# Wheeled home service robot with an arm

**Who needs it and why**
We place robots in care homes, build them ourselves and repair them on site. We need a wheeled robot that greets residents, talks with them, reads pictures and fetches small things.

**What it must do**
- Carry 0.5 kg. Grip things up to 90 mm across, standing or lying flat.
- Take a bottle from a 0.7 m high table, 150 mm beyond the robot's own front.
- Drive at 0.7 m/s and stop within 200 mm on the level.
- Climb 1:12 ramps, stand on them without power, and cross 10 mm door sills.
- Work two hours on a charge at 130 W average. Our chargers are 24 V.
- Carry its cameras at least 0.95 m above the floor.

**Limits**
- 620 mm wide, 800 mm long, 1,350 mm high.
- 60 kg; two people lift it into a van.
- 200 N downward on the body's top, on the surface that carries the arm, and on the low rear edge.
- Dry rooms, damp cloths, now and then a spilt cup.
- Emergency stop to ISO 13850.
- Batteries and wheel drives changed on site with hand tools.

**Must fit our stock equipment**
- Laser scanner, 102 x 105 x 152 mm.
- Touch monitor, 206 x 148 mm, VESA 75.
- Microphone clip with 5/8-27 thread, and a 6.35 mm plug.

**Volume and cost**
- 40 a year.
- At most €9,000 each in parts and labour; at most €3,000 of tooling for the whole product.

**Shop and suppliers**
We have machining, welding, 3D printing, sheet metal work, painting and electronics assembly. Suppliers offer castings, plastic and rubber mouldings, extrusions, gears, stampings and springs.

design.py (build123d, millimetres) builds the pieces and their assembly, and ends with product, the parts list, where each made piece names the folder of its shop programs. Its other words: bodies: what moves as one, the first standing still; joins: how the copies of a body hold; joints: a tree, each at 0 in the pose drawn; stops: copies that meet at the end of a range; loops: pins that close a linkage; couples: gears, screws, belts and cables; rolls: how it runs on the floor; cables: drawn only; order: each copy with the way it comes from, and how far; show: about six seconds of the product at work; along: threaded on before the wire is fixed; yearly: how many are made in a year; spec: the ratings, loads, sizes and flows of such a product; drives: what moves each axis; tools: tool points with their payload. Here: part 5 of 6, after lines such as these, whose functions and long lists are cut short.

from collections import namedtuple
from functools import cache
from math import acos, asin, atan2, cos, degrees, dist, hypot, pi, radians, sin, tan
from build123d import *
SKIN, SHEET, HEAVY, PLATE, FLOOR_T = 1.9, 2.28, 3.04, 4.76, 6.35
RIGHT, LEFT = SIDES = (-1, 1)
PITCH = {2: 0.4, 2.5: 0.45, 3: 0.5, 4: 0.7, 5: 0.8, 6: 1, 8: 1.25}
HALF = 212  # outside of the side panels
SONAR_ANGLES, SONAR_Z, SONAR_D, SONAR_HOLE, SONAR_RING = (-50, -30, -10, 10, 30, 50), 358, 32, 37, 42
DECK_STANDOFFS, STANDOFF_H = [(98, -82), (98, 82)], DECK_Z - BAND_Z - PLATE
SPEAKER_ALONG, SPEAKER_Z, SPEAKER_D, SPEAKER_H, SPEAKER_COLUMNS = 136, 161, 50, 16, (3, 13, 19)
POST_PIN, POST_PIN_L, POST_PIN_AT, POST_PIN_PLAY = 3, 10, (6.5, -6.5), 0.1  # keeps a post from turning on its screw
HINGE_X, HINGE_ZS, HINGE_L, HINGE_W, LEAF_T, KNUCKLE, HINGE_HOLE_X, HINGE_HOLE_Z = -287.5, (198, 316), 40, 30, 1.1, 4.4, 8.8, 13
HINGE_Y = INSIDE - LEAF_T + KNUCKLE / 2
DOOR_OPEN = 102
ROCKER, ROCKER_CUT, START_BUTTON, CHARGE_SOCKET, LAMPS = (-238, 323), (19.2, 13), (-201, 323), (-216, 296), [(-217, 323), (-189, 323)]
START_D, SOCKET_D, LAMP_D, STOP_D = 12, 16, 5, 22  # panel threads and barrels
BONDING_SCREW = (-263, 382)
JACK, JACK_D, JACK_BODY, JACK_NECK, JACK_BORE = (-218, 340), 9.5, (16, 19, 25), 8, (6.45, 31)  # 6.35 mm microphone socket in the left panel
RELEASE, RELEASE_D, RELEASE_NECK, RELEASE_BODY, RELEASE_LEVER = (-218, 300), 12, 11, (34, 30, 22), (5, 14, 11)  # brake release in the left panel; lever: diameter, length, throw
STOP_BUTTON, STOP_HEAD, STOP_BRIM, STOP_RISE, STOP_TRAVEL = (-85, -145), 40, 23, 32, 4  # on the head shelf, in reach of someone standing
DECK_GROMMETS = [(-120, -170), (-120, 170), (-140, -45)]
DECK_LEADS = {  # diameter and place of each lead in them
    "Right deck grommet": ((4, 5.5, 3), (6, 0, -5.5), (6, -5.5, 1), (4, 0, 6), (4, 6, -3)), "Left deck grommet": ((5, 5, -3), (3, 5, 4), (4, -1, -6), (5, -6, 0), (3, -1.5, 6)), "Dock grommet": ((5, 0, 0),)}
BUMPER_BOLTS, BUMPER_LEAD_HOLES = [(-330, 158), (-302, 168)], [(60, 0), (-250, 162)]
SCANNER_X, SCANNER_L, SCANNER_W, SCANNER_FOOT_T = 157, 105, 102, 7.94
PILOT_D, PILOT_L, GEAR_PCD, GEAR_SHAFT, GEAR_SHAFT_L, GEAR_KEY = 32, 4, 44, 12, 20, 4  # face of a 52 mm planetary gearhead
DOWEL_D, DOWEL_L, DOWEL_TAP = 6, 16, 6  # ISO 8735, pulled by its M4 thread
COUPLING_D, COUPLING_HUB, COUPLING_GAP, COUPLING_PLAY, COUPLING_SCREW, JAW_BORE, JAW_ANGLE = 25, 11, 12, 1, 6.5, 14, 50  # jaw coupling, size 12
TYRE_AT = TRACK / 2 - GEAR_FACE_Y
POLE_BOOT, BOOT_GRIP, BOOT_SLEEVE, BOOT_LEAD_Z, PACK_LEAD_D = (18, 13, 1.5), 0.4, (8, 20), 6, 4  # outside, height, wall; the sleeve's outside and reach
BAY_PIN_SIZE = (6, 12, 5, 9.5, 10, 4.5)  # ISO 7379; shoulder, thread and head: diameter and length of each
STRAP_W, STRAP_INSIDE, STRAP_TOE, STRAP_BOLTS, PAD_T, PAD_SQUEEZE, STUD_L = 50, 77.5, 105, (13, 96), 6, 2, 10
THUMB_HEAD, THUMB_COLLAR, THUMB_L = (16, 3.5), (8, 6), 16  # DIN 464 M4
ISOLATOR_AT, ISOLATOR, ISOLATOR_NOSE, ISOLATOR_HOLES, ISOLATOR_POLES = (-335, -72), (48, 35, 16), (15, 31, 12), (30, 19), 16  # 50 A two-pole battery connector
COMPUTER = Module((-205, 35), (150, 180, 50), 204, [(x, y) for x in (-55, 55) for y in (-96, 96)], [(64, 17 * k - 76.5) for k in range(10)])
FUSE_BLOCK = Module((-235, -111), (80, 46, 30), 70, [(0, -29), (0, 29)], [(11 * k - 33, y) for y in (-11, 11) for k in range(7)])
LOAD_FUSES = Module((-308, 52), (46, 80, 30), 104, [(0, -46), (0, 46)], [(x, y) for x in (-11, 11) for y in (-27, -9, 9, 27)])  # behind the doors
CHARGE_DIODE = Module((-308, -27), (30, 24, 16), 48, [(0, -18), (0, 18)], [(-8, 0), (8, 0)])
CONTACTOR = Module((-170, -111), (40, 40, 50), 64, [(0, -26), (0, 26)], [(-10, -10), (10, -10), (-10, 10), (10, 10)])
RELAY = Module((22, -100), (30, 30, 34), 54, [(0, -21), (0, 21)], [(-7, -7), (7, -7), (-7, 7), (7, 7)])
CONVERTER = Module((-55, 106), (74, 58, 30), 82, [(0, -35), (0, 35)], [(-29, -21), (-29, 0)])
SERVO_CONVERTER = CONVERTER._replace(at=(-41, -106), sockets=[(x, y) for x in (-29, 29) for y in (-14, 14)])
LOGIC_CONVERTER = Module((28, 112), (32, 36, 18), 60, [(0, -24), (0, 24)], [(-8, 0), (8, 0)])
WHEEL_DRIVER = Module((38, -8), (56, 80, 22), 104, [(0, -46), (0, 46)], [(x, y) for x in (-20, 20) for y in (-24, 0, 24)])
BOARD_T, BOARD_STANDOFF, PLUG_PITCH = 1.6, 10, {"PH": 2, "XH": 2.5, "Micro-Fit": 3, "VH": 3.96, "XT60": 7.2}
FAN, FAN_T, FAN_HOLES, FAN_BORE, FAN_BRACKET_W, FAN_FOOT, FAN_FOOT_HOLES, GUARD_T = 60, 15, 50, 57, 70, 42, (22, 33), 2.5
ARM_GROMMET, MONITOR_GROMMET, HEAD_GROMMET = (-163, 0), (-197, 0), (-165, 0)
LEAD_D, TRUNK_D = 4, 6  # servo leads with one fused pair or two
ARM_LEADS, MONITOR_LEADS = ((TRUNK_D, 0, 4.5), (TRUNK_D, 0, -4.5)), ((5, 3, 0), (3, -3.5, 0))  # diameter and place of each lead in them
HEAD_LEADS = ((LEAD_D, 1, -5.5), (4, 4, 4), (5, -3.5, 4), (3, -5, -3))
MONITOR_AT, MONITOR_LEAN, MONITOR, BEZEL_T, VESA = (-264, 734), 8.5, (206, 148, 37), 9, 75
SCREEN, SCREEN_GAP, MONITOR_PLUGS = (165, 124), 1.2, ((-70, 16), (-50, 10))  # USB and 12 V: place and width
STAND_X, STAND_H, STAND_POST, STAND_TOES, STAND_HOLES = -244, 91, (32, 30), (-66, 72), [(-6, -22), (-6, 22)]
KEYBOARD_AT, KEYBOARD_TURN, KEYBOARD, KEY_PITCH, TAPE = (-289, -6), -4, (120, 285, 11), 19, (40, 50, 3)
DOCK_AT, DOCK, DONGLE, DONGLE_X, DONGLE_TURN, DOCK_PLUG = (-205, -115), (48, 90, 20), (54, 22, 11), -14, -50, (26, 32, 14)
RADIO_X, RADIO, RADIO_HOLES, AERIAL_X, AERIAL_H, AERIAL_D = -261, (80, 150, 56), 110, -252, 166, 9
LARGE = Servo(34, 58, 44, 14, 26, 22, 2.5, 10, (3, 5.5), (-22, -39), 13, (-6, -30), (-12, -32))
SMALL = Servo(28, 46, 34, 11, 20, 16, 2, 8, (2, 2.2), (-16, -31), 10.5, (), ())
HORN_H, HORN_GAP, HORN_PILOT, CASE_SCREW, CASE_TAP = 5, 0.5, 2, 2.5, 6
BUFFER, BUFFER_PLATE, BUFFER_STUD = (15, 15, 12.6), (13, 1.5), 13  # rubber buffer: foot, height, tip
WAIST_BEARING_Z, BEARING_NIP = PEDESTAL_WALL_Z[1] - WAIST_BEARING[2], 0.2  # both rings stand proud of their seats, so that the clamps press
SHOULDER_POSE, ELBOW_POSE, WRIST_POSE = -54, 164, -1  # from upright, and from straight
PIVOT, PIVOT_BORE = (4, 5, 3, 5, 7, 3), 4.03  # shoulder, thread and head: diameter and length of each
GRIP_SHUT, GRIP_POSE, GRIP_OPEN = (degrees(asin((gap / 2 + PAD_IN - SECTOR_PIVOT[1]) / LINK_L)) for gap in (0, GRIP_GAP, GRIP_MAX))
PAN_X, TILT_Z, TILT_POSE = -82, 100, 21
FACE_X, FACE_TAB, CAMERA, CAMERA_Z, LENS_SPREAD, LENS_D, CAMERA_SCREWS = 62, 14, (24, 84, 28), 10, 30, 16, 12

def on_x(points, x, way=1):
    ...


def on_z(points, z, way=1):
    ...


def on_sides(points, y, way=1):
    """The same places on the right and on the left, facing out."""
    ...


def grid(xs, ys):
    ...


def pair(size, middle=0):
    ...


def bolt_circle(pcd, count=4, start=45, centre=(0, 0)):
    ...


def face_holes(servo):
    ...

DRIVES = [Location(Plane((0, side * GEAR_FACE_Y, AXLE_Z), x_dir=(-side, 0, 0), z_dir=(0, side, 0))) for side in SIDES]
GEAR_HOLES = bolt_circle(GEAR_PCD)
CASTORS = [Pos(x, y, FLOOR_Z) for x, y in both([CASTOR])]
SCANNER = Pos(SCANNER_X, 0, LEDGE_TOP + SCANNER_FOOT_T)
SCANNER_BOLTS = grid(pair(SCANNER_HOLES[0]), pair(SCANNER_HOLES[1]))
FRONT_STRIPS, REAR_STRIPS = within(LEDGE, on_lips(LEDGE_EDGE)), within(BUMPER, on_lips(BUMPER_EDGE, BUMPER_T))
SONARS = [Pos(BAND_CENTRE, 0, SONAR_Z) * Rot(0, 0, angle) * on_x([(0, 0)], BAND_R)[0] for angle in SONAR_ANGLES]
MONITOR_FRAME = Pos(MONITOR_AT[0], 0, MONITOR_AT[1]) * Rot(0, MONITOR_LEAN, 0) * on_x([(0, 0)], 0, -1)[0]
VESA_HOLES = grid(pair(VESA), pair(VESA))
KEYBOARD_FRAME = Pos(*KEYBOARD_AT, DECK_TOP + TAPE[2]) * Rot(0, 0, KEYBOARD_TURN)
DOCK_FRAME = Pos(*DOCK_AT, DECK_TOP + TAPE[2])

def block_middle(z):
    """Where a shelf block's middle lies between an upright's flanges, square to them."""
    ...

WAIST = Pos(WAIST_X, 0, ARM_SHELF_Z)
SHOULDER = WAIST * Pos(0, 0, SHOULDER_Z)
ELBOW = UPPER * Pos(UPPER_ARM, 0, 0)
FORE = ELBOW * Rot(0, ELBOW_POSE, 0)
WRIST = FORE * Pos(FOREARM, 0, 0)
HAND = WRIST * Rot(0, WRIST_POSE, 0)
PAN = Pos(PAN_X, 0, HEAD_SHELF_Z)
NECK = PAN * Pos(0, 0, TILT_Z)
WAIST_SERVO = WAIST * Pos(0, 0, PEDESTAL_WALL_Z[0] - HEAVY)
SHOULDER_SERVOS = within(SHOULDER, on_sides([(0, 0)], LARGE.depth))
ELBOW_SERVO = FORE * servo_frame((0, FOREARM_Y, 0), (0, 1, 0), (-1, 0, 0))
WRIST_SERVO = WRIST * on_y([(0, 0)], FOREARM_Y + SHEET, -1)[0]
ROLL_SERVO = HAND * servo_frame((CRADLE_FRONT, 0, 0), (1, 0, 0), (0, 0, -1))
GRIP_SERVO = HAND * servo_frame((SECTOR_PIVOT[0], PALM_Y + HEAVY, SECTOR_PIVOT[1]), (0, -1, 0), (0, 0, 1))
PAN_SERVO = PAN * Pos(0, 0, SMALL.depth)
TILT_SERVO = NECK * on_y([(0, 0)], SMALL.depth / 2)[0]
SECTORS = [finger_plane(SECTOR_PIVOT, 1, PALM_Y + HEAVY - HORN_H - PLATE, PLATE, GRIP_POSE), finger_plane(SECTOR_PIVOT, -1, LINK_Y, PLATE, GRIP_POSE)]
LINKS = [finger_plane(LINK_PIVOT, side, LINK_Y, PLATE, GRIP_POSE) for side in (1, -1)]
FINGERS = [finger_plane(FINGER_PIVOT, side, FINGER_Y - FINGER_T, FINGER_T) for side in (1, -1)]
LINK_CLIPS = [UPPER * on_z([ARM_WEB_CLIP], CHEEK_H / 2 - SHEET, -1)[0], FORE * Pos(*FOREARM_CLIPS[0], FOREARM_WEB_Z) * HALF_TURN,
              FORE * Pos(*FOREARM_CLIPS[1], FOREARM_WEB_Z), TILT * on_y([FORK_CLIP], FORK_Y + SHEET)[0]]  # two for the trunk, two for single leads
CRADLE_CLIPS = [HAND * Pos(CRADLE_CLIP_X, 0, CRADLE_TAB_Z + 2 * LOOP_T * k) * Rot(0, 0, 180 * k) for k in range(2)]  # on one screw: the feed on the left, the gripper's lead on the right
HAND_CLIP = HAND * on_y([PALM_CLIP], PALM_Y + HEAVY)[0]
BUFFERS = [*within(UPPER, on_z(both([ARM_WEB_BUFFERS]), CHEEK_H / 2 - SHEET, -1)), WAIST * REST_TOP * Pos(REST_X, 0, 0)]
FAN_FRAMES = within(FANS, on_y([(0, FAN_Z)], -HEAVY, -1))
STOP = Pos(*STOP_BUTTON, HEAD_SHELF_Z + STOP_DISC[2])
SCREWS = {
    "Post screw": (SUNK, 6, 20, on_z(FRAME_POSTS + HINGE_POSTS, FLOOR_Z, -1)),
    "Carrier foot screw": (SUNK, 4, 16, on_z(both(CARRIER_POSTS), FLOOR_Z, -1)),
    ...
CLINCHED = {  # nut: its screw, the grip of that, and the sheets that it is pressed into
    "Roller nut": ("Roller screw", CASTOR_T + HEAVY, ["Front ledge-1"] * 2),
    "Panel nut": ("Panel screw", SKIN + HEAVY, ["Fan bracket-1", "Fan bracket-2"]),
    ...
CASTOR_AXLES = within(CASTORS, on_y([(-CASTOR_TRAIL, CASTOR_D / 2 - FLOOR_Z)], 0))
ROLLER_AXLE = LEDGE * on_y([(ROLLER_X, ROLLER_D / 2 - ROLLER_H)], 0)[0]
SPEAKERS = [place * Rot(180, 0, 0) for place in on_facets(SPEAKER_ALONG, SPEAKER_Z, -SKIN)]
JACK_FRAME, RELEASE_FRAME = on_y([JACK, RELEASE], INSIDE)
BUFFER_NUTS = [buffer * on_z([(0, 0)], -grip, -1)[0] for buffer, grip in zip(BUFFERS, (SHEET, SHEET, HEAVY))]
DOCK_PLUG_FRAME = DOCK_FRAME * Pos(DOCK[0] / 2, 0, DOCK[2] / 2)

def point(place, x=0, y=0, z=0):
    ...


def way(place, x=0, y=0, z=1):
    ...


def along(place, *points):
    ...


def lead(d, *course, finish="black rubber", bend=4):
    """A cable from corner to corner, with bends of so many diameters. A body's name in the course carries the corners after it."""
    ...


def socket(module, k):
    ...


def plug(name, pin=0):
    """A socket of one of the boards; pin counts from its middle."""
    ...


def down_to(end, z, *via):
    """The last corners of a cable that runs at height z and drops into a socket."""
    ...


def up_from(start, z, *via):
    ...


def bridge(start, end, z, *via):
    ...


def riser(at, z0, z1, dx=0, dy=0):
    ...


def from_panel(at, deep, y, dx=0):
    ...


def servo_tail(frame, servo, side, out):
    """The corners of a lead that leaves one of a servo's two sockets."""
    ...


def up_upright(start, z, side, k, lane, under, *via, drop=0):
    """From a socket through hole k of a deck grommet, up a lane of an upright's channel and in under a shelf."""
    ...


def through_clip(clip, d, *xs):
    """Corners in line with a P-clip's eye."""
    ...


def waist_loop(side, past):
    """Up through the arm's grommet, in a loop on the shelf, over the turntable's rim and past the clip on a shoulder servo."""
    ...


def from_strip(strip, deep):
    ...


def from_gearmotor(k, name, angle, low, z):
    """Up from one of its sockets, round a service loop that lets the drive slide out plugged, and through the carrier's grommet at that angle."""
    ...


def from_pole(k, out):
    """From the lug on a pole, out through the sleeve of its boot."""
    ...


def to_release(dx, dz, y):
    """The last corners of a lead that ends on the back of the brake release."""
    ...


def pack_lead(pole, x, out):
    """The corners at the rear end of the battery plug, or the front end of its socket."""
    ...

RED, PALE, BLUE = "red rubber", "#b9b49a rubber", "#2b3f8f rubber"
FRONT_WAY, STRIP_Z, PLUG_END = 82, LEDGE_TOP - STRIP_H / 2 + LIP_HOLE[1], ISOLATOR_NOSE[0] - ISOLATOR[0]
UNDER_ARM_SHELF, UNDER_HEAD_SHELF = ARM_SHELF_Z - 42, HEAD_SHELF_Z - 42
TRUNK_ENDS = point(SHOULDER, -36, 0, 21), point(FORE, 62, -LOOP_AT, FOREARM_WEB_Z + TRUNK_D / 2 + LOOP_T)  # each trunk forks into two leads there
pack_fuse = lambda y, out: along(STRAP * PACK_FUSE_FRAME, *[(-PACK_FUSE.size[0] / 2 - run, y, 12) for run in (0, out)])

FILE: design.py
# The ties that bundle the leads in the base and the uprights are left out
POWER_CABLES = [
    lead(PACK_LEAD_D, *from_pole(0, 38), *from_pole(3, 38)[::-1], finish=RED),
    lead(PACK_LEAD_D, *from_pole(1, 40), *pack_fuse(10, 26)[::-1], finish=RED),
    lead(PACK_LEAD_D, *pack_fuse(-10, 90), (-388, -80, 205), *pack_lead(-1, PLUG_END, -20)[::-1], finish=RED),
    lead(PACK_LEAD_D, *from_pole(2, 40), (-388, -64, 240), *pack_lead(1, PLUG_END, -20)[::-1]),
    lead(4, *pack_lead(-1, ISOLATOR[0], 17), (-282, -80, 327), *down_to(socket(FUSE_BLOCK, 0), 327), finish=RED),
    lead(4, *pack_lead(1, ISOLATOR[0], 17), (-270, -64, 330), *down_to(socket(FUSE_BLOCK, 8), 330)),
    *[lead(2.5, *from_panel(ROCKER, 20, -170, 3.5 * side), *down_to(socket(FUSE_BLOCK, 2 + (side > 0)), ROCKER[1]), finish=RED) for side in SIDES],
    lead(4, *from_panel(CHARGE_SOCKET, 18, -178, -3), *down_to(socket(CHARGE_DIODE, 0), 314, (-305, -160))),
    lead(4, *bridge(socket(CHARGE_DIODE, 1), socket(FUSE_BLOCK, 9), 340)),
    lead(3, *up_from(socket(FUSE_BLOCK, 5), 355, (-232, 20), (-232, 168)), *to_release(-8, 7, 170)),
    lead(2.5, (BONDING_SCREW[0], 8 - HALF, BONDING_SCREW[1]), (BONDING_SCREW[0], -185, BONDING_SCREW[1]), *down_to(socket(FUSE_BLOCK, 1), 350), finish="green rubber"),
    lead(4, *bridge(socket(FUSE_BLOCK, 13), socket(CONTACTOR, 0), 348), finish=RED),
    lead(4, *bridge(socket(CONTACTOR, 1), socket(SERVO_CONVERTER, 0), 344, (-130, -112)), finish=RED),
    lead(4, *bridge(socket(CONTACTOR, 3), socket(WHEEL_DRIVER, 0), 370, (-130, -95), (-20, -70)), finish=RED),
    lead(4, *bridge(socket(FUSE_BLOCK, 12), socket(SERVO_CONVERTER, 1), 340, (-200, -76), (-105, -76))),
    lead(4, *bridge(socket(FUSE_BLOCK, 11), socket(WHEEL_DRIVER, 3), 345, (-205, -62), (20, -60))),
    lead(4, *bridge(socket(SERVO_CONVERTER, 2), socket(RELAY, 0), 331), finish=RED),
    lead(4, *bridge(socket(SERVO_CONVERTER, 3), socket(RELAY, 2), 331)),
    lead(7, *bridge(socket(RELAY, 1), plug("arm rail"), 345, (-10, -145), (-50, -145))),
    lead(5, *bridge(socket(FUSE_BLOCK, 10), socket(CONVERTER, 0), 374, (-200, -20), (-115, 52))),
    lead(4, *bridge(socket(FUSE_BLOCK, 6), socket(LOGIC_CONVERTER, 1), 380, (-170, -150), (44, -130))),
    lead(5, *bridge(socket(CONVERTER, 1), socket(LOAD_FUSES, 5), 381)),
    lead(4, *bridge(socket(LOAD_FUSES, 4), socket(COMPUTER, 5), 350)),
    lead(3, *bridge(socket(LOGIC_CONVERTER, 0), plug("5 V"), 318, (-5, 75))),
    lead(3, point(FAN_FRAMES[0], 0, FAN / 2, FAN_T / 2), point(FAN_FRAMES[0], 0, FAN / 2 + 25, FAN_T / 2), *riser((-170, -168), 250, 384), *down_to(socket(LOAD_FUSES, 0), 384)),
    lead(3, point(FAN_FRAMES[1], 0, FAN / 2, FAN_T / 2), point(FAN_FRAMES[1], 0, FAN / 2 + 25, FAN_T / 2), *riser((-170, 168), 250, 324), *down_to(socket(LOAD_FUSES, 3), 324, (-200, 150), (-305, 146))),
]
CONTROL_CABLES = [
    lead(4, *bridge(socket(FUSE_BLOCK, 7), plug("battery"), 362, (-235, -56), (-125, -54))),
    lead(4, *bridge(plug("contactor", -0.6), socket(CONTACTOR, 2), 355, (-122, -58))),
    lead(3, *bridge(plug("contactor", 0.6), socket(RELAY, 3), 330, (-30, -62))),
    lead(4, *up_upright(plug("stop button"), 360, RIGHT, 4, -6, UNDER_HEAD_SHELF - 16, (-75, -45), (-78, -155), drop=13), (*STOP_BUTTON, UNDER_HEAD_SHELF - 16), point(STOP, z=-42)),
    lead(3, *from_panel(START_BUTTON, 20, -180), (START_BUTTON[0] + 6, -165, 370), *down_to(plug("panel", 2), 370, (-190, -30), (-160, 18))),
    lead(3, *from_panel(LAMPS[0], 12, -186), (LAMPS[0][0] - 6, -178, 375), *down_to(plug("panel"), 375, (-190, -50), (-150, 1), (-125, 1))),
    lead(3, *from_panel(LAMPS[1], 12, -186), (LAMPS[1][0] + 2, -172, 366), *down_to(plug("panel", -2), 366, (-190, -80), (-152, -33), (-120, -33))),
    lead(3.5, *bridge(plug("computer"), socket(COMPUTER, 4), 348)),
    lead(3.5, *bridge(plug("wheel driver"), socket(WHEEL_DRIVER, 1), 322)),
    lead(3, *bridge(plug("servo bus"), plug("bus"), 315, (-62, -66))),
    lead(5, *from_gearmotor(0, "motor", 300, 215, 326), *down_to(socket(WHEEL_DRIVER, 2), 326), bend=3.5),
    lead(5, *from_gearmotor(1, "motor", 0, 205, 333), *down_to(socket(WHEEL_DRIVER, 5), 333), bend=3.5),
    lead(3, *from_gearmotor(0, "brake", 60, 197, 293), (4, 92, 293), (4, 158, 293), *to_release(8, -7, 158)),
    lead(3, *from_gearmotor(1, "brake", 120, 225, 293), (-4, 86, 293), (-4, 152, 293), *to_release(-8, -7, 152)),
    lead(4, *up_from(plug("brakes"), 337, (-52, 40), (-52, 160)), (-100, 160, 307), *to_release(8, 7, 160)),
    lead(2.5, *from_panel(CHARGE_SOCKET, 18, -178, 3), *down_to(plug("charger"), 323, (-195, -152), (-105, -152), (-100, -75))),
    lead(3.5, *from_gearmotor(0, "encoder", 240, 235, 312), *down_to(plug("encoders", -2), 312, (0, 25)), finish=BLUE),
    lead(3.5, *from_gearmotor(1, "encoder", 180, 245, 317), *down_to(plug("encoders", 2), 317, (-6, 48)), finish=BLUE),
    lead(3, *along(SONARS[0], (-6, 0, -21), (-6, 0, -60)), *down_to(plug("sonars"), SONAR_Z, (10, -48))),
    *[lead(3, *along(a, (6, 0, -21), (6, 0, -38)), *along(b, (-6, 0, -38), (-6, 0, -21))) for a, b in zip(SONARS, SONARS[1:])],
    *[lead(3, *from_strip(strip, 17), *[(x, y, STRIP_Z) for x, y in via], *riser(BUMPER_LEAD_HOLES[0], STRIP_Z, 150, 0, 4 * k), *riser((FRONT_WAY, 30), 230, 345 - 4 * k, 0, 4 * k),
           *down_to(plug(f"front strip {k + 2}"), 345 - 4 * k, (0, 38 + 4 * k))) for k, strip, via in zip((-1, 0, 1), FRONT_STRIPS, ([(110, -20)], [(208, 25), (110, 25)], [(110, 32)]))],
    *[lead(3, *from_strip(strip, 19), *[(x, y, 60) for x, y in (*via, (-280 - 2 * k, 4 * k))], *riser(BUMPER_LEAD_HOLES[1], 54, 341 - 4 * k, -4 * k), *down_to(plug(f"rear strip {2 - k}"), 341 - 4 * k, (-160, 69), (-110, 69)))
      for k, strip, via in zip((1, 0, -1), REAR_STRIPS, ([(-405, 20), (-370, 4)], [], [(-405, -20), (-370, -4)]))],
    lead(4, point(SCANNER, -SCANNER_L / 2, 10, 18), *riser((FRONT_WAY, 10), SCANNER.position.Z + 18, 385), *down_to(socket(LOAD_FUSES, 1), 385, (-270, 22))),
    lead(5, point(SCANNER, -SCANNER_L / 2, -10, 18), *riser((FRONT_WAY, -10), SCANNER.position.Z + 18, 370), *down_to(socket(COMPUTER, 2), 370, (-60, 0))),
    lead(3, *along(SPEAKERS[0], (0, 0, SPEAKER_H), (0, 0, SPEAKER_H + 16)), *riser((FRONT_WAY, -50), 200, 374), *down_to(socket(COMPUTER, 1), 374)),
    lead(3, *along(SPEAKERS[1], (0, 0, SPEAKER_H), (0, 0, SPEAKER_H + 16)), *riser((FRONT_WAY, 50), 200, 374), *down_to(socket(COMPUTER, 3), 374, (-100, 24))),
    lead(3, point(JACK_FRAME, z=-JACK_BODY[2]), point(JACK_FRAME, z=-50), *down_to(socket(COMPUTER, 6), 360, (-195, 110))),
]
DECK_CABLES = [
    lead(5, *up_upright(socket(COMPUTER, 7), 360, LEFT, 0, 22, UNDER_ARM_SHELF, (-115, 110)), (-120, 40, UNDER_ARM_SHELF - 8), *riser(MONITOR_GROMMET, UNDER_ARM_SHELF - 8, 650, *MONITOR_LEADS[0][1:]),
         (-206, -52, 632), *along(MONITOR_FRAME, (MONITOR_PLUGS[0][0] - 14, MONITOR[1] / 2 + 33, -18), *[(MONITOR_PLUGS[0][0], MONITOR[1] / 2 + down, 14) for down in (34, 14)])),
    lead(3, *up_upright(socket(LOAD_FUSES, 6), 329, LEFT, 1, 30, UNDER_ARM_SHELF, (-287, 76), (-285, 132), (-150, 132)), (-112, 36, UNDER_ARM_SHELF - 16), *riser(MONITOR_GROMMET, UNDER_ARM_SHELF - 16, 642, *MONITOR_LEADS[1][1:]),
         (-212, -42, 634), *along(MONITOR_FRAME, *[(MONITOR_PLUGS[1][0], MONITOR[1] / 2 + down, 14) for down in (28, 14)])),
    lead(5, point(DOCK_PLUG_FRAME, DOCK_PLUG[0]), point(DOCK_PLUG_FRAME, DOCK_PLUG[0] + 26), *riser(DECK_GROMMETS[2], 440, 366), (*socket(COMPUTER, 0)[:2], 348), socket(COMPUTER, 0)),
    lead(3, *along(KEYBOARD_FRAME, (KEYBOARD[0] / 2, 70, 6), (KEYBOARD[0] / 2 + 25, 70, 6)), (-215, 165, 397), (-160, 160, 397), (-150, 70, 397), (-190, 20, 397),
         *along(DOCK_FRAME, (0, DOCK[1] / 2 + 30, 10), (0, DOCK[1] / 2, 10))),
]

# Free length of each loop, and the longest span between the clips, plugs or grommets that hold it: waist 290 for 196, shoulder 230 for 119, elbow 227 for 138,
# wrist pitch 216 for 124, wrist roll 230 for 96, head pan 180 for 104, camera 280 for 160. The shoulder's loop bends on 3.5 diameters or more over the joint's whole range.
# A loop hangs free; each of its corners is carried by the nearer link
ARM_CABLES = [
    lead(LEAD_D, *up_upright(plug("waist"), 350, RIGHT, 0, 20, UNDER_ARM_SHELF), (-106, -70, 600), *servo_tail(WAIST_SERVO, LARGE, -1, 30)[::-1]),
    lead(TRUNK_D, *up_upright(plug("shoulders"), 358, RIGHT, 1, 10, UNDER_ARM_SHELF)[:-1], (-116, 4.5, UNDER_ARM_SHELF),
         *waist_loop(LEFT, 40), point(SHOULDER, 10, 0, 21), TRUNK_ENDS[0]),
    *[lead(LEAD_D, "turret", TRUNK_ENDS[0], point(SHOULDER, -64, side * 8, 21), *servo_tail(servo, LARGE, side, 20)[::-1]) for side, servo in zip(SIDES, SHOULDER_SERVOS)],
    lead(TRUNK_D, *up_upright(plug("forearm"), 363, RIGHT, 2, -12, UNDER_ARM_SHELF, (-145, -125)), *waist_loop(RIGHT, 72), *along(SHOULDER, (42, -40, 70), (-8, -40, 70)),
         "upper arm", *through_clip(LINK_CLIPS[0], TRUNK_D, -22, 26),
         "forearm", *along(FORE, (15, -12, -31), (-32, -10, -28)), *through_clip(LINK_CLIPS[1], TRUNK_D, 66), TRUNK_ENDS[1], finish=PALE),
    lead(LEAD_D, "forearm", TRUNK_ENDS[1], *along(FORE, (76, -6, 25), (76, -3, -6)), *servo_tail(ELBOW_SERVO, LARGE, -1, 14)[::-1], finish=PALE, bend=3),
    lead(LEAD_D, "forearm", *servo_tail(ELBOW_SERVO, LARGE, 1, 42), *servo_tail(WRIST_SERVO, SMALL, 1, 49)[::-1], finish=PALE),
    lead(LEAD_D, "forearm", TRUNK_ENDS[1], *through_clip(LINK_CLIPS[2], LEAD_D, -14, 16), point(FORE, 112, 72, 25),
         "wrist", point(HAND, 25, 72, 44), *through_clip(CRADLE_CLIPS[0], LEAD_D, 16, -16), servo_tail(ROLL_SERVO, SMALL, 1, 0)[0], finish=PALE, bend=3),
    lead(LEAD_D, "wrist", servo_tail(ROLL_SERVO, SMALL, -1, 0)[0], *through_clip(CRADLE_CLIPS[1], LEAD_D, 16, -16), *along(HAND, (25, -48, 50), (25, -66, 4)),
         "hand", *along(HAND, (25, -48, -46), (25, -10, -54)), *through_clip(HAND_CLIP, LEAD_D, -20, 17), *servo_tail(GRIP_SERVO, SMALL, -1, 9)[::-1], finish=PALE, bend=3),
]
HEAD_CABLES = [
    lead(LEAD_D, *up_upright(plug("head"), 370, RIGHT, 3, 0, UNDER_HEAD_SHELF, (-141, -118), (-138, -140)),
         *riser(HEAD_GROMMET, UNDER_HEAD_SHELF, 1010, *HEAD_LEADS[0][1:]), *servo_tail(PAN_SERVO, SMALL, -1, 18)[::-1]),
    lead(LEAD_D, *servo_tail(PAN_SERVO, SMALL, 1, 28), point(PAN, -70, 44, 50), "neck", point(PAN, -70, -34, 62), *servo_tail(TILT_SERVO, SMALL, 1, 26)[::-1]),
    lead(4, *up_upright(socket(COMPUTER, 8), 366, LEFT, 2, 5.5, UNDER_HEAD_SHELF, (-126, 125)), *riser(HEAD_GROMMET, UNDER_HEAD_SHELF, 1022, *HEAD_LEADS[1][1:]),
         point(PAN, -88, 86, 26), "head", point(PAN, -60, 90, 90), *through_clip(LINK_CLIPS[3], LEAD_D, -48, FACE_X - SKIN - CAMERA[0])),
    lead(5, *up_upright(socket(COMPUTER, 9), 358, LEFT, 3, -5, UNDER_HEAD_SHELF), *riser(HEAD_GROMMET, UNDER_HEAD_SHELF, 1010, *HEAD_LEADS[2][1:]), (RADIO_X + RADIO[0] / 2, 4, 1010), finish=BLUE),
    lead(3, *up_upright(socket(LOAD_FUSES, 7), 325, LEFT, 4, 0.5, UNDER_HEAD_SHELF - 8, (-295, 139), (-160, 139)), *riser(HEAD_GROMMET, UNDER_HEAD_SHELF - 8, 998, *HEAD_LEADS[3][1:]), (RADIO_X + RADIO[0] / 2, -12, 998)),
]


# ================================================================== product
def copies(name, *numbers):
    """Copies by their numbers; all of them, for screws and clinch nuts."""
    count = len(SCREWS[name][-1]) if name in SCREWS else len(CLINCHED[name][-1]) if name in CLINCHED else 1
    return [f"{name}-{n}" for n in numbers or range(1, count + 1)]


def named(*names):
    return [copy for name in names for copy in ([name] if name[-1].isdigit() else copies(name))]


def first(name, count, half=None):
    """The first count copies; with half = 0 or 1, the right or the left count copies."""
    return copies(name, *range(1 + count * (half or 0), 1 + count * (1 + (half or 0))))


def made(name, material, finish, **more):
    return {name: {"folder": name.lower().replace(" ", "_"), "material": material, "finish": finish, **more}}


def bought(title, material, finish, grams, **more):
    return {"bought": title, "material": material, "finish": finish, "grams": grams, **more}


def threads(places, d, depth, pitch=None, male=False):
    return [{"male": male, "d": d, "pitch": pitch or PITCH[d], "from": point(p), "to": point(p, z=-depth)} for p in places]


ORIGIN = [Location()]
BENDING, MACHINING, STEEL = "aluminium 5052-H32", "aluminium 6061-T6", "mild steel S235"
GREY, BLACK, DARK, BRIGHT = "#bebbb5 paint", "#1c1c24 paint", "#17171c anodised aluminium", "aluminium"
LARGE_SERVO = "bus servo 34 x 58 x 44, 12 V 4.4 A, 272:1 steel gears, 12 bit absolute encoder, 10.6 N m stall, 30 rpm, overload cut-out, two 8.5 A Micro-Fit sockets"
SMALL_SERVO = "bus servo 28 x 46 x 34, 12 V 2.3 A, 353:1 steel gears, 12 bit absolute encoder, 4.1 N m stall, 46 rpm, overload cut-out, two 8.5 A Micro-Fit sockets"
GEARMOTOR = "planetary gear motor 52 mm, 24 V 70 W, 40:1, 75 rpm, 7 N m, keyed 12 mm shaft, 32 line encoder, spring-applied brake 24 V 6 W 0.2 N m"
CASTOR_UNIT = "swivel castor with a 60 mm square plate, polyurethane wheel 50 x 20, 50 kg"
ROLLER_UNIT = "fixed castor, nylon wheel 25 x 16, 33 high, 25 kg"
HINGE_UNIT = "brass butt hinge 40 x 30 x 1.1 with plain holes for M3, 3 kg a pair"
SCANNER_UNIT = "laser scanner 102 x 105 x 152, 270 degrees, 12 V 10 W, Ethernet"
STOP_UNIT = "emergency stop button 22 mm, mushroom head 40 x 32 high, twist release, 2 NC"
START_UNIT = "panel push button 12 mm, momentary, white, 2 A"
SOCKET_UNIT = "GX16 charge socket, 3 pins, 7 A"
MONITOR_UNIT = "touch monitor 8 inch, video and touch by USB, 12 V 8 W, VESA 75"
KEYBOARD_UNIT = "USB mini keyboard 285 x 120"
WAIST_UNIT = "thin section bearing 50 x 66 x 8, four-point, 5 kN"
NECK_UNIT = "thin section bearing 30 x 42 x 7, radial, sealed"
IDLER_UNIT = "flanged ball bearing F623, 3 x 10 x 4, shielded"
RELEASE_UNIT = "toggle switch 12 mm, three-pole changeover, on-on, lever pulled to unlock, 6 A 28 V"
JACK_UNIT = "enclosed microphone socket for a 6.35 mm plug, with threaded neck and nut"
BUFFER_UNIT = "tapered rubber buffer 15 x 15 on an M4 x 13 stud, 9 kg"
BRIGHT_SCREWS = ("Panel screw", "Switch plate screw", "Bonding screw", "Web screw", "Foot screw", "Top bar screw", "Block screw", "Arm shelf screw", "Head shelf screw", "Box screw", "Fork screw")
SCREW_FINISH = {**dict.fromkeys(BRIGHT_SCREWS, {"finish": "stainless steel"}), **dict.fromkeys(("Hinge screw", "Door screw"), {"finish": "brass"})}


def servo_pieces(joint, servo):
    title, grams = (LARGE_SERVO, 165) if servo is LARGE else (SMALL_SERVO, 82)
    case = on_z(face_holes(servo), 0) + on_z(face_holes(servo), -servo.depth, -1) + on_sides(grid(servo.side_x, servo.side_z), servo.width / 2)
    return {f"{joint} servo": bought(title, "aluminium and pa6", "black plastic", grams - 8, threads=threads(case, CASE_SCREW, CASE_TAP) + threads(on_z([(0, 0)], -servo.depth, -1), 3, CASE_TAP)),
            f"{joint} horn": bought(title, "aluminium", BRIGHT, 8, threads=threads(on_z(bolt_circle(servo.pcd), HORN_H), servo.screw, HORN_H - HORN_GAP))}


MADE = [
    (BENDING, GREY, ["Right panel", "Left panel", "Switch plate", "Right door", "Left door", "Front shell", "Soffit", "Sonar band", "Right upright", "Left upright", "Arm shelf",
                     "Arm rear skirt", "Arm front skirt", "Head shelf", "Head rear skirt", "Head front skirt", "Camera box", "Camera face"]),
    (BENDING, BRIGHT, ["Battery bay", "Battery strap", "Carrier", "Fan bracket", "Elbow shim"]),
    (BENDING, DARK, ["Arm cheek", "Arm web", "Arm rest", "Forearm", "Wrist cradle", "Palm", "Neck yoke", "Tilt fork"]),
    (MACHINING, "#33343e paint", ["Deck", "Front deck"]),
    (MACHINING, GREY, ["Wheel cover", "Top bar", "Head base"]),
    (MACHINING, BRIGHT, ["Frame post", "Hinge post", "Drive bracket", "Bearing housing", "Carrier post", "Mount block", "Foot block", "Right shelf block", "Left shelf block", "Microphone stud", "Finger link"]),
    (MACHINING, DARK, ["Floor plate", "Ledge bar", "Scanner foot", "Wheel hub", "Shelf post", "Pedestal", "Waist plate", "Clamp ring", "Clamp disc", "Turntable", "Shoulder plate", "Drive sector", "Idle sector", "Neck"]),
    (MACHINING, "#4a3c3a anodised aluminium", ["Finger", "Jaw"]),
    ("structural steel S355", BLACK, ["Front ledge", "Rear bumper"]),
    (STEEL, "blackened steel", ["End washer", "Bearing spacer"]),
    ("steel C45", "blackened steel", ["Wheel shaft"]),
    ("stainless steel 304", "stainless steel", ["Handle"]),
    ("acetal (POM)", "black plastic", ["Right runner", "Left runner"]),
    ("rubber NR", "#5a4640 rubber", ["Finger pad"]),
    ("foam", "dark grey foam", ["Battery pad"]),
    ("FR4", "green", ["Controller board", "Servo hub"]),
]
PIECES = {
    **{name: entry for material, finish, names in MADE for one in names for name, entry in made(one, material, finish).items()},
    **{name: {"bought": f"{standard} M{m}x{length}", **SCREW_FINISH.get(name, {})} for name, (standard, m, length, _) in SCREWS.items()},
    **{name: entry for joint in ("Waist", "Shoulder", "Elbow") for name, entry in servo_pieces(joint, LARGE).items()},
    **{name: entry for joint in ("Wrist", "Roll", "Grip", "Pan", "Tilt") for name, entry in servo_pieces(joint, SMALL).items()},
    "Gearmotor": bought(GEARMOTOR, "steel", "blackened steel", 1470, threads=threads(on_z(GEAR_HOLES, 0), 5, 11)),
    "Gearmotor shaft": bought(GEARMOTOR, "steel C45", "steel", 50),
    "Wheel bearing outer": {"bought": "BEARING 6004"},
    "Wheel bearing inner": {"bought": "BEARING 6004"},
    "Idler outer": bought(IDLER_UNIT, "bearing steel", "ground steel", 1.4),
    "Idler inner": bought(IDLER_UNIT, "bearing steel", "ground steel", 0.45),
    "Waist bearing outer": bought(WAIST_UNIT, "bearing steel", "ground steel", 37),
    "Waist bearing inner": bought(WAIST_UNIT, "bearing steel", "ground steel", 25),
    "Neck bearing outer": bought(NECK_UNIT, "bearing steel", "ground steel", 17),
    "Neck bearing inner": bought(NECK_UNIT, "bearing steel", "ground steel", 9),
    "Circlip": bought("bore circlip DIN 472 42 x 1.75, groove 44.5 x 1.85", "spring steel", "blackened spring steel", 5.4, flexible=True),
    "Key": bought("parallel key DIN 6885 A 6 x 6 x 14", "steel C45", "steel", 3.6),
    "Stub key": bought("parallel key DIN 6885 B 4 x 4 x 8", "steel C45", "steel", 1),
    "Coupling hub": bought("jaw coupling hub, size 12, 25 mm, bore 12 H7 with keyway", "steel", "blackened steel", 40,
                           threads=threads(on_x([(0, COUPLING_SCREW)], -COUPLING_D / 2, -1), 4, (COUPLING_D - GEAR_SHAFT) / 2)),
    "Coupling spider": bought("jaw coupling spider, size 12, 98 Shore A, 9 N m, 18 N m peak", "polyurethane", "red plastic", 4),
    "Dowel": bought("pull dowel ISO 8735 6 x 16, M4", "steel", "ground steel", 3, threads=threads(on_z([(0, 0)], 0, -1), 4, DOWEL_TAP)),
    "Post pin": {"bought": f"ISO2338 {POST_PIN}x{POST_PIN_L}"},
    "Tyre": bought("solid rubber tyre 200 x 44, bore 150", "rubber", "#16141a rubber", 700),
    "Castor plate": bought(CASTOR_UNIT, "zinc steel", "zinc steel", 86),
    "Castor fork": bought(CASTOR_UNIT, "zinc steel", "zinc steel", 93),
    "Castor wheel": bought(CASTOR_UNIT, "pa6 with a polyurethane tread", "#b07a3c plastic", 40),
    "Roller fork": bought(ROLLER_UNIT, "zinc steel", "zinc steel", 50),
    "Roller": bought(ROLLER_UNIT, "pa6", "white plastic", 9),
    "Front strip": bought("switching bumper strip 24 x 12 x 154 on its rail, 8.2 kohm end resistor", "rubber EPDM", "#26262e rubber", 45),
    "Rear strip": bought("switching bumper strip 24 x 12 x 138 on its rail, 8.2 kohm end resistor", "rubber EPDM", "#26262e rubber", 40),
    "Scanner base": bought(SCANNER_UNIT, "aluminium", "black paint", 250, threads=threads(on_z(SCANNER_BOLTS, 0, -1), 5, 8)),
    "Scanner body": bought(SCANNER_UNIT, "aluminium", "#2b63b8 paint", 700),
    "Scanner hood": bought(SCANNER_UNIT, "pc", "#15123a plastic", 150),
    "Sonar": bought("ultrasonic range sensor 32 mm, 5 V 30 mA, serial bus", "aluminium", "#7a6650 paint", 18),
    "Sonar ring": bought("rubber grommet for a 37 mm hole, bore 32", "rubber", "black rubber", 4, flexible=True),
    "Speaker": bought("voice loudspeaker 50 mm, 8 ohm, 3 W, with a self-adhesive rim", "steel", "black paint", 35),
    "Post leaf": bought(HINGE_UNIT, "brass", "brass", 8.4),
    "Door leaf": bought(HINGE_UNIT, "brass", "brass", 6.3),
    **dict.fromkeys(("Door nut", "Arm web nut", "Bonding nut"), {"bought": "ISO4032 M3"}),
    **dict.fromkeys(("Fan nut", "Pack nut", "Buffer nut"), {"bought": "ISO4032 M4"}),
    "Pack stud": {"bought": f"STUD M4x{STUD_L}"},
    "Head base washer": {"bought": "ISO7089 M3"},
    "Thumb screw": bought("knurled thumb screw M4 x 16, with collar, head 16 x 9.5", "steel", "zinc steel", 9.2, threads=threads(ORIGIN, 4, THUMB_L, male=True)),
    "Bay pin": bought("shoulder screw 6 x 12, M5, ISO 7379, 12.9", "alloy steel 12.9", "blackened steel", 6.4, threads=threads(ORIGIN, *BAY_PIN_SIZE[2:4], male=True)),
    "Buffer": bought(BUFFER_UNIT, "rubber", "black rubber", 2.4),
    "Buffer stud": bought(BUFFER_UNIT, "steel", "zinc steel", 2.6, threads=threads(ORIGIN, 4, BUFFER_STUD, male=True)),
    **{name: {"bought": f"CLINCH M{SCREWS[screw][1]}"} for name, (screw, _, _) in CLINCHED.items()},
    "Trunk clip": bought("nylon P-clip 6 mm, 7 wide, M3, black", "pa66", "black plastic", 0.4),
    "Lead clip": bought("nylon P-clip 4 mm, 7 wide, M3, black", "pa66", "black plastic", 0.3),
    "Catch": bought("double magnetic catch 58 x 16", "abs", "white plastic", 22),
    "Strike": bought("self-adhesive steel strike plate 18 x 12", "mild steel", "zinc steel", 2),
    "Main switch": bought("rectangular rocker switch 21 x 15, cut-out 19.2 x 13, 1-pole, 10 A", "pa66", "#2a1420 plastic", 4),
    "Start button": bought(START_UNIT, "pa66", "white plastic", 6, threads=threads(ORIGIN, START_D, 12, 0.75, True)),
    "Start button nut": bought(START_UNIT, "brass", "nickel", 1, threads=threads([Pos(0, 0, 3)], START_D, 3, 0.75)),
    "Charge socket": bought(SOCKET_UNIT, "brass", "#4a4028 paint", 12, threads=threads(ORIGIN, SOCKET_D, 11, 1, True)),
    "Charge socket nut": bought(SOCKET_UNIT, "brass", "nickel", 1.4, threads=threads([Pos(0, 0, 2)], SOCKET_D, 2, 1)),
    "Lamp": bought("snap-in panel LED 5 mm, 2 V 10 mA, with leads", "pc", "#7fa58c plastic", 1),
    "Brake release": bought(RELEASE_UNIT, "pa66", "nickel", 42, threads=threads([Pos(0, 0, RELEASE_NECK)], RELEASE_D, RELEASE_NECK, 0.75, True)),
    "Brake release nut": bought(RELEASE_UNIT, "brass", "nickel", 1.2, threads=threads([Pos(0, 0, 2.4)], RELEASE_D, 2.4, 0.75)),
    "Microphone jack": bought(JACK_UNIT, "pa66", "black plastic", 6.9, threads=threads([Pos(0, 0, JACK_NECK)], JACK_D, JACK_NECK, 25.4 / 32, True)),
    "Jack nut": bought(JACK_UNIT, "brass", "nickel", 1.2, threads=threads([Pos(0, 0, 2)], JACK_D, 2, 25.4 / 32)),
    "Stop body": bought(STOP_UNIT, "pa6", "black plastic", 14, threads=threads(ORIGIN, STOP_D, 13, 1.5, True)),
    "Stop head": bought(STOP_UNIT, "pa6", "#d8203c plastic", 14),
    "Stop nut": bought(STOP_UNIT, "pa6", "grey plastic", 4, threads=threads([Pos(0, 0, 6)], STOP_D, 6, 1.5)),
    "Stop contacts": bought(STOP_UNIT, "pa6", "grey plastic", 28),
    "Stop disc": bought("yellow background disc 60 mm for a 22 mm emergency stop button", "abs", "#f4c300 plastic", 2.5),
    "Deck standoff": bought("hexagon standoff M5 x 60, male-female", "brass", "nickel", 26, threads=threads(ORIGIN, 5, 8, male=True) + threads([Pos(0, 0, STANDOFF_H)], 5, 15)),
    "Board standoff": bought("hexagon standoff M3 x 10, male-female", "brass", "brass", 2, threads=threads(ORIGIN, 3, 6, male=True) + threads([Pos(0, 0, BOARD_STANDOFF)], 3, 7)),
    **{name: bought(f"rubber grommet for a 25 mm hole, 25 x 19, {panel} mm panel", "rubber", "black rubber", 3, flexible=True)
       for name, panel in (("Floor grommet", 6), ("Carrier grommet", 3), ("Ledge grommet", 3))},
    **{name: bought(f"slit rubber strain relief grommet for a 25 mm hole, 5 mm panel, leads of {' and '.join(str(d) for d, _, _ in leads)} mm", "rubber", "black rubber", 6, flexible=True)
       for name, leads in (("Arm grommet", ARM_LEADS), ("Monitor grommet", MONITOR_LEADS), ("Head grommet", HEAD_LEADS), *DECK_LEADS.items())},
    "Deck seal": bought("self-adhesive closed-cell EPDM foam strip 4.5 x 3", "foam", "dark grey foam", 0.8),
    "Fan guard": bought("finger guard for a 60 mm fan", "pa66", "black plastic", 5),
    "Battery": bought("sealed lead-acid battery 12 V 20 Ah, 181 x 77 x 167", "abs", "dark grey plastic", 6000),
    **{f"{pole} boot": bought(f"rubber terminal boot for a 12 mm battery pole, {colour}", "rubber", f"{colour} rubber", 3, flexible=True) for pole, colour in (("Minus", "black"), ("Plus", "red"))},
    "Fan": bought("axial fan 60 x 60 x 15, 12 V 1.6 W, 28 m3/h", "pbt", "black plastic", 41),
    "Computer": bought("fanless embedded computer 12 V 35 W, with microphone input and audio amplifier", "aluminium", "dark grey paint", 1800),
    "Pack fuse": bought("covered fuse holder with a 40 A maxi blade fuse, 32 V", "pa66", "black plastic", 35),
    "Battery socket": bought("two-pole battery connector 50 A, keyed for 24 V, panel half", "pc", "red plastic", 30),
    "Battery plug": bought("two-pole battery connector 50 A, keyed for 24 V, cable half", "pc", "red plastic", 30),
    "Fuse block": bought("covered mini blade fuse block with negative bus, 32 V, eight ways", "pa66", "black plastic", 130),
    "Load fuse block": bought("covered mini blade fuse block with negative bus, 32 V, six ways", "pa66", "black plastic", 110),
    "Charge diode": bought("potted Schottky blocking diode 60 V 10 A, with a through minus", "aluminium", "black plastic", 25),
    "Contactor": bought("DC contactor 80 A, makes 500 A, 24 V 0.3 A coil, with an auxiliary contact", "pa66", "black plastic", 190),
    "Relay": bought("changeover power relay 24 V 0.08 A coil, 40 A make and 30 A break contact, with socket", "pa66", "black plastic", 50),
    "Computer converter": bought("DC-DC converter 24 to 12 V 15 A", "aluminium", BRIGHT, 280),
    "Servo converter": bought("DC-DC converter 24 to 12 V 30 A", "aluminium", BRIGHT, 300),
    "Logic converter": bought("DC-DC converter 24 to 5 V 3 A", "abs", "black plastic", 40),
    "Wheel driver": bought("dual DC motor driver 24 V, 2 x 12 A, with enable input", "aluminium", "#23408a anodised aluminium", 160),
    "Monitor stand": bought("monitor stand, VESA 75", "zinc", "black paint", 380, threads=threads(on_z(STAND_HOLES, 0, -1), 4, 8)),
    "Monitor": bought(MONITOR_UNIT, "abs", "#1e1c2c plastic", 520, threads=threads(on_z(VESA_HOLES, 0, -1), 4, 8)),
    "Monitor bezel": bought(MONITOR_UNIT, "abs", "#d0d0d4 plastic", 60),
    "Monitor screen": bought(MONITOR_UNIT, "glass", "#10141c paint", 180),
    "Tape": bought("self-adhesive hook-and-loop pad 40 x 50", "pa6", "black plastic", 2),
    "Keyboard": bought(KEYBOARD_UNIT, "abs", "#eceef0 plastic", 300),
    "Keys": bought(KEYBOARD_UNIT, "abs", "#34323f plastic", 90),
    "Dock": bought("USB dock, bus powered", "abs", "black plastic", 70),
    "Dongle": bought("USB wireless stick with swivel plug", "abs", "white plastic", 14),
    "Dock plug": bought("moulded 15-pin plug of the dock lead", "pvc", "#1f2f9a plastic", 18),
    "Radio": bought("wireless access point 12 V 6 W, Ethernet", "aluminium", GREY, 520,
                    threads=threads(on_z(grid([0], pair(RADIO_HOLES)), 0, -1), 4, 8) + threads([Pos(AERIAL_X - RADIO_X, 0, RADIO[2] + 8)], 6.35, 8, 25.4 / 36, True)),
    "Aerial": bought("2.4 GHz rod aerial, SMA", "abs", "#b4b0bc plastic", 18, threads=threads([Pos(0, 0, 8)], 6.35, 8, 25.4 / 36)),
    "Camera": bought("USB stereo camera, 60 mm base, 5 V 2 W", "aluminium", "black plastic", 90, threads=threads(on_z(grid(pair(2 * CAMERA_SCREWS), [0]), 0), 3, 6)),
    "Long spacer": bought("spacer sleeve 3.2 x 5 x 5", "stainless steel 304", "stainless steel", 0.5),
    "Short spacer": bought("spacer sleeve 3.1 x 5 x 2", "stainless steel 304", "stainless steel", 0.2),
    **dict.fromkeys(("Palm pivot", "Finger pivot"), bought("shoulder screw 4 x 5, M3 x 5", "stainless steel 303", "stainless steel", 1.5, threads=threads(ORIGIN, *PIVOT[2:4], male=True))),
}

HALVES = list(enumerate(("right", "left")))
FINGER_NAMES = list(enumerate(("upper", "lower")))
BODIES = {
    "base": ["Floor plate-1"],
    **{f"{side} wheel": [c for name, count in (("Gearmotor shaft", 1), ("Coupling hub", 2), ("Coupling screw", 2), ("Coupling spider", 1), ("Stub key", 1), ("Wheel shaft", 1), ("Wheel bearing inner", 2),
                                               ("Bearing spacer", 2), ("Key", 1), ("Wheel hub", 1), ("Tyre", 1), ("End washer", 1), ("Wheel screw", 1)) for c in first(name, count, k)] for k, side in HALVES},
    **{f"{side} castor fork": first("Castor fork", 1, k) for k, side in HALVES},
    **{f"{side} castor wheel": first("Castor wheel", 1, k) for k, side in HALVES},
    **{f"{side} door": [f"{side.title()} door-1", *first("Door leaf", 2, k), *first("Door screw", 4, k), *first("Door nut", 4, k), *first("Strike", 1, k)] for k, side in HALVES},
    "roller": ["Roller-1"],
    "stop head": ["Stop head-1"],
    "turret": named("Turntable", "Clamp disc", "Waist bearing inner", "Waist horn", "Turntable screw", "Shoulder plate", "Shoulder plate screw", "Shoulder servo-1", "Shoulder servo-2", "Shoulder servo screw",
                    "Trunk clip-1", "Trunk clip-2", "Turret clip screw"),
    "upper arm": named("Arm cheek-1", "Arm cheek-2", "Arm web", "Arm web screw", "Shoulder horn-1", "Shoulder horn-2", "Shoulder horn screw", "Elbow horn", "Elbow horn screw", "Idler outer-1",
                       "Trunk clip-3", "Clip screw-1", "Clip nut-1") + first("Arm web nut", 4) + first("Buffer", 2) + first("Buffer stud", 2) + first("Buffer nut", 2),
    "forearm": named("Forearm", "Elbow servo", "Elbow servo screw", "Idler inner-1", "Long spacer-1", "Elbow idler screw", "Wrist servo", "Wrist servo screw", "Idler outer-2",
                     "Elbow shim", "Shim screw", "Trunk clip-4", "Lead clip-1") + copies("Clip screw", 2, 3) + copies("Clip nut", 2, 3),
    "wrist": named("Wrist cradle", "Wrist horn", "Wrist horn screw", "Wrist idler nut", "Idler inner-2", "Short spacer-1", "Wrist idler screw", "Roll servo", "Roll servo screw",
                   "Lead clip-3", "Lead clip-4", "Cradle clip screw", "Cradle clip nut"),
    "hand": named("Palm", "Roll horn", "Roll horn screw", "Grip servo", "Grip servo screw", "Lead clip-5", "Palm clip screw") + first("Palm pivot", 3) + copies("Short spacer", 2, 3, 4),
    "upper sector": named("Drive sector-1", "Grip horn", "Grip horn screw"),
    "lower sector": ["Idle sector-1"],
    **{f"{name} link": first("Finger link", 1, k) for k, name in FINGER_NAMES},
    **{f"{name} finger": first("Finger", 1, k) + first("Jaw", 1, k) + first("Jaw screw", 2, k) + first("Finger pad", 1, k) + first("Finger pivot", 2, k) for k, name in FINGER_NAMES},
    "neck": named("Neck", "Pan horn", "Pan horn screw", "Neck bearing inner", "Neck yoke", "Yoke screw", "Tilt servo", "Tilt servo screw", "Idler inner-3", "Long spacer-2", "Tilt idler screw"),
    "head": named("Tilt fork", "Tilt horn", "Tilt horn screw", "Idler outer-3", "Camera box", "Camera face", "Camera", "Box screw", "Box nut", "Fork screw", "Fork nut", "Camera screw",
                  "Lead clip-2", "Clip screw-4", "Clip nut-4"),
}

UP, DOWN, AHEAD, BACK, TO_LEFT, TO_RIGHT = [0, 0, 1], [0, 0, -1], [1, 0, 0], [-1, 0, 0], [0, 1, 0], [0, -1, 0]
OUTWARD, INWARD = (TO_RIGHT, TO_LEFT), (TO_LEFT, TO_RIGHT)
ALONG_UPRIGHT = way(block_middle(0))


def hinge(name, on, moves, at, axis, *span):
    return {"name": name, "type": "hinge", "on": on, "moves": moves, "at": at, "axis": axis, **({"range": list(span)} if span else {})}


LIFTED, UNFOLDED = {"after": {"shoulder": 30, "elbow": -42}}, {"after": {"shoulder": 80, "elbow": -90}}  # waist and hand move once the arm has left its rest
JOINTS = [
    *[hinge(f"{side} wheel", "base", f"{side} wheel", point(DRIVES[k], z=TYRE_AT), TO_LEFT) for k, side in HALVES],
    *[hinge(f"{side} castor swivel", "base", f"{side} castor fork", point(CASTORS[k]), UP) for k, side in HALVES],
    *[hinge(f"{side} castor wheel", f"{side} castor fork", f"{side} castor wheel", point(CASTOR_AXLES[k]), TO_LEFT) for k, side in HALVES],
    hinge("roller", "base", "roller", point(ROLLER_AXLE), TO_LEFT),
    *[hinge(f"{side} door", "base", f"{side} door", [HINGE_X, SIDES[k] * HINGE_Y, HINGE_ZS[0]], (UP, DOWN)[k], 0, DOOR_OPEN) | {"holds_by": [f"Strike-{k + 1}", "Catch-1"]}
      for k, side in HALVES],  # pulled off the magnet by its finger hole
    {"name": "stop button", "type": "slide", "on": "base", "moves": "stop head", "at": point(STOP, z=STOP_RISE), "axis": DOWN, "range": [0, STOP_TRAVEL]},
    # The waist and pan horns float on their splines, without a centre screw, so that the bearings carry the load.
    hinge("waist", "base", "turret", point(WAIST, z=WAIST_BEARING_Z), UP, -90, 90) | LIFTED,
    # Shoulder and elbow have these ranges moved together: the controller keeps the folded arm off its rest, the turntable, the shelves and the monitor.
    hinge("shoulder", "turret", "upper arm", point(SHOULDER), TO_LEFT, -90 - SHOULDER_POSE, 90 - SHOULDER_POSE),
    hinge("elbow", "upper arm", "forearm", point(ELBOW), TO_LEFT, -270, 0),
    hinge("wrist pitch", "forearm", "wrist", point(WRIST), TO_LEFT, -90 - WRIST_POSE, 90 - WRIST_POSE) | UNFOLDED,
    hinge("wrist roll", "wrist", "hand", point(ROLL_SERVO), way(ROLL_SERVO), -90, 90) | UNFOLDED,
    hinge("gripper", "hand", "upper sector", point(SECTORS[0]), TO_RIGHT, GRIP_SHUT - GRIP_POSE, GRIP_OPEN - GRIP_POSE) | UNFOLDED,
    hinge("lower sector", "hand", "lower sector", point(SECTORS[1]), TO_RIGHT),
    *[hinge(f"{name} finger", f"{name} sector", f"{name} finger", point(FINGERS[k]), TO_RIGHT) for k, name in FINGER_NAMES],
    *[hinge(f"{name} link", "hand", f"{name} link", point(LINKS[k]), TO_RIGHT) for k, name in FINGER_NAMES],
    hinge("head pan", "base", "neck", point(PAN_SERVO), UP, -90, 90),
    hinge("head tilt", "neck", "head", point(NECK), TO_LEFT, TILT_POSE - 30, TILT_POSE + 30),
]


def put(names, side=None, travel=60):
    return {"put": named(*([names] if isinstance(names, str) else names)), **({"from": side, "travel": travel} if side else {})}


def put_group(name, side, travel, *steps):
    """Built aside, then brought in from one side; without a travel, side is the path."""
    return [{"group": name, "steps": list(steps)}, {"put": ["@" + name], **({"from": side, "travel": travel} if travel else {"path": side})}]


def fasten(name, half=None):
    """Drives the screws of that name, or those of one side, each along its own axis."""
    _, _, length, places = SCREWS[name]
    steps = {}
    for k, place in enumerate(places):
        if half is None or k * 2 // len(places) == half:
            steps.setdefault(tuple(v + 0 for v in way(place)), []).append(f"{name}-{k + 1}")
    return [put(names, list(axis), length + 3) for axis, names in steps.items()]


def link_clip(k):
    """The nut, clip and screw that hold a lead on the upper arm, the forearm or the head."""
    face, clip = LINK_CLIPS[k], (copies("Trunk clip", 3, 4) + first("Lead clip", 2))[k]
    return [put(f"Clip nut-{k + 1}", way(face, z=-1), 5), put(clip, way(face), 10), put(f"Clip screw-{k + 1}", way(face), 10)]


def buffer_steps(k):
    return [put([f"Buffer-{k + 1}", f"Buffer stud-{k + 1}"], way(BUFFERS[k]), 20), put(f"Buffer nut-{k + 1}", way(BUFFER_NUTS[k]), 15)]


def servo_unit(joint, n=1):
    return [f"{joint} servo-{n}", f"{joint} horn-{n}"]


def bearing(name, n=1):
    return [f"{name} outer-{n}", f"{name} inner-{n}"]


def fan_steps(k, side):
    one = lambda name: first(name, 1, k)
    return [*put_group(f"{side} fan", UP, 150, put(one("Fan bracket")), put(one("Panel nut"), INWARD[k], 5), *fasten("Fan screw", k),
                       put(one("Fan"), INWARD[k]), put(one("Fan guard"), INWARD[k]), put(first("Fan nut", 4, k), INWARD[k], 10)),
            *fasten("Fan foot screw", k)]


def drive_steps(k, side):
    """A whole drive slides in while the base is still open above, is dowelled and bolted from below, and gets its three plugs. For service it comes out through the gate in the skins."""
    out, one, across = OUTWARD[k], lambda name: first(name, 1, k), way(DRIVES[k], 1, 0, 0)
    coupling = lambda n, side: [put(copies("Coupling hub", n), side, 30), put(copies("Coupling screw", n), way(DRIVES[k], -1, 0, 0), 10)]
    return [*put_group(f"{side} drive", out, 230,
                       put(one("Drive bracket")), put(one("Gearmotor") + one("Gearmotor shaft"), INWARD[k], 100), *fasten("Motor screw", k),
                       *coupling(2 * k + 1, out), put(one("Coupling spider"), out, 20),
                       *put_group(f"{side} spindle", out, 60,
                                  put(one("Bearing housing")), put(bearing("Wheel bearing", 2 * k + 1), out), put(copies("Bearing spacer", 2 * k + 1), out),
                                  put(bearing("Wheel bearing", 2 * k + 2), out), put(one("Circlip"), out, 20),
                                  *put_group(f"{side} shaft", INWARD[k], 110, put(one("Wheel shaft")), put(one("Stub key"), across, 10), *coupling(2 * k + 2, INWARD[k]))),
                       *fasten("Housing screw", k)),
            put(first("Dowel", 2, k), DOWN, 20), *fasten("Bracket bolt", k)]


def wheel_steps(k, side):
    out, one = OUTWARD[k], lambda name: first(name, 1, k)
    return [put(copies("Bearing spacer", 2 * k + 2), out), put(one("Key"), way(DRIVES[k], 1, 0, 0), 20),
            *put_group(f"{side} wheel", out, 60, put(one("Wheel hub")), put(one("Tyre"), out)), put(one("End washer"), out, 30), *fasten("Wheel screw", k)]


def side_steps(k, side):
    out, one, title = OUTWARD[k], lambda name: first(name, 1, k), side.title()
    return [*put_group(f"{side} door", out, 260,
                       put(f"{title} door"), put(first("Post leaf", 2, k) + first("Door leaf", 2, k), INWARD[k], 30), *fasten("Door screw", k),
                       put(first("Door nut", 4, k), INWARD[k], 10), put(one("Strike"), AHEAD, 20)),
            {"put": [f"@{side} panel"], "from": out, "travel": 60}, *fasten("Hinge screw", k), *fasten("Panel screw", k),
            put(one("Foot block"), out), *fasten("Foot bolt", k)]


def upright_steps(k, side):
    out, one = OUTWARD[k], lambda name: first(name, 1, k)
    return [*put_group(f"{side} upright", out, 80,
                       put(f"{side.title()} upright"), put(one("Mount block"), INWARD[k]), *fasten("Web screw", k), put(one("Handle"), out), *fasten("Handle screw", k)),
            *fasten("Mount bolt", k), *wheel_steps(k, side), put(one("Wheel cover"), out, 20), *fasten("Foot screw", k)]
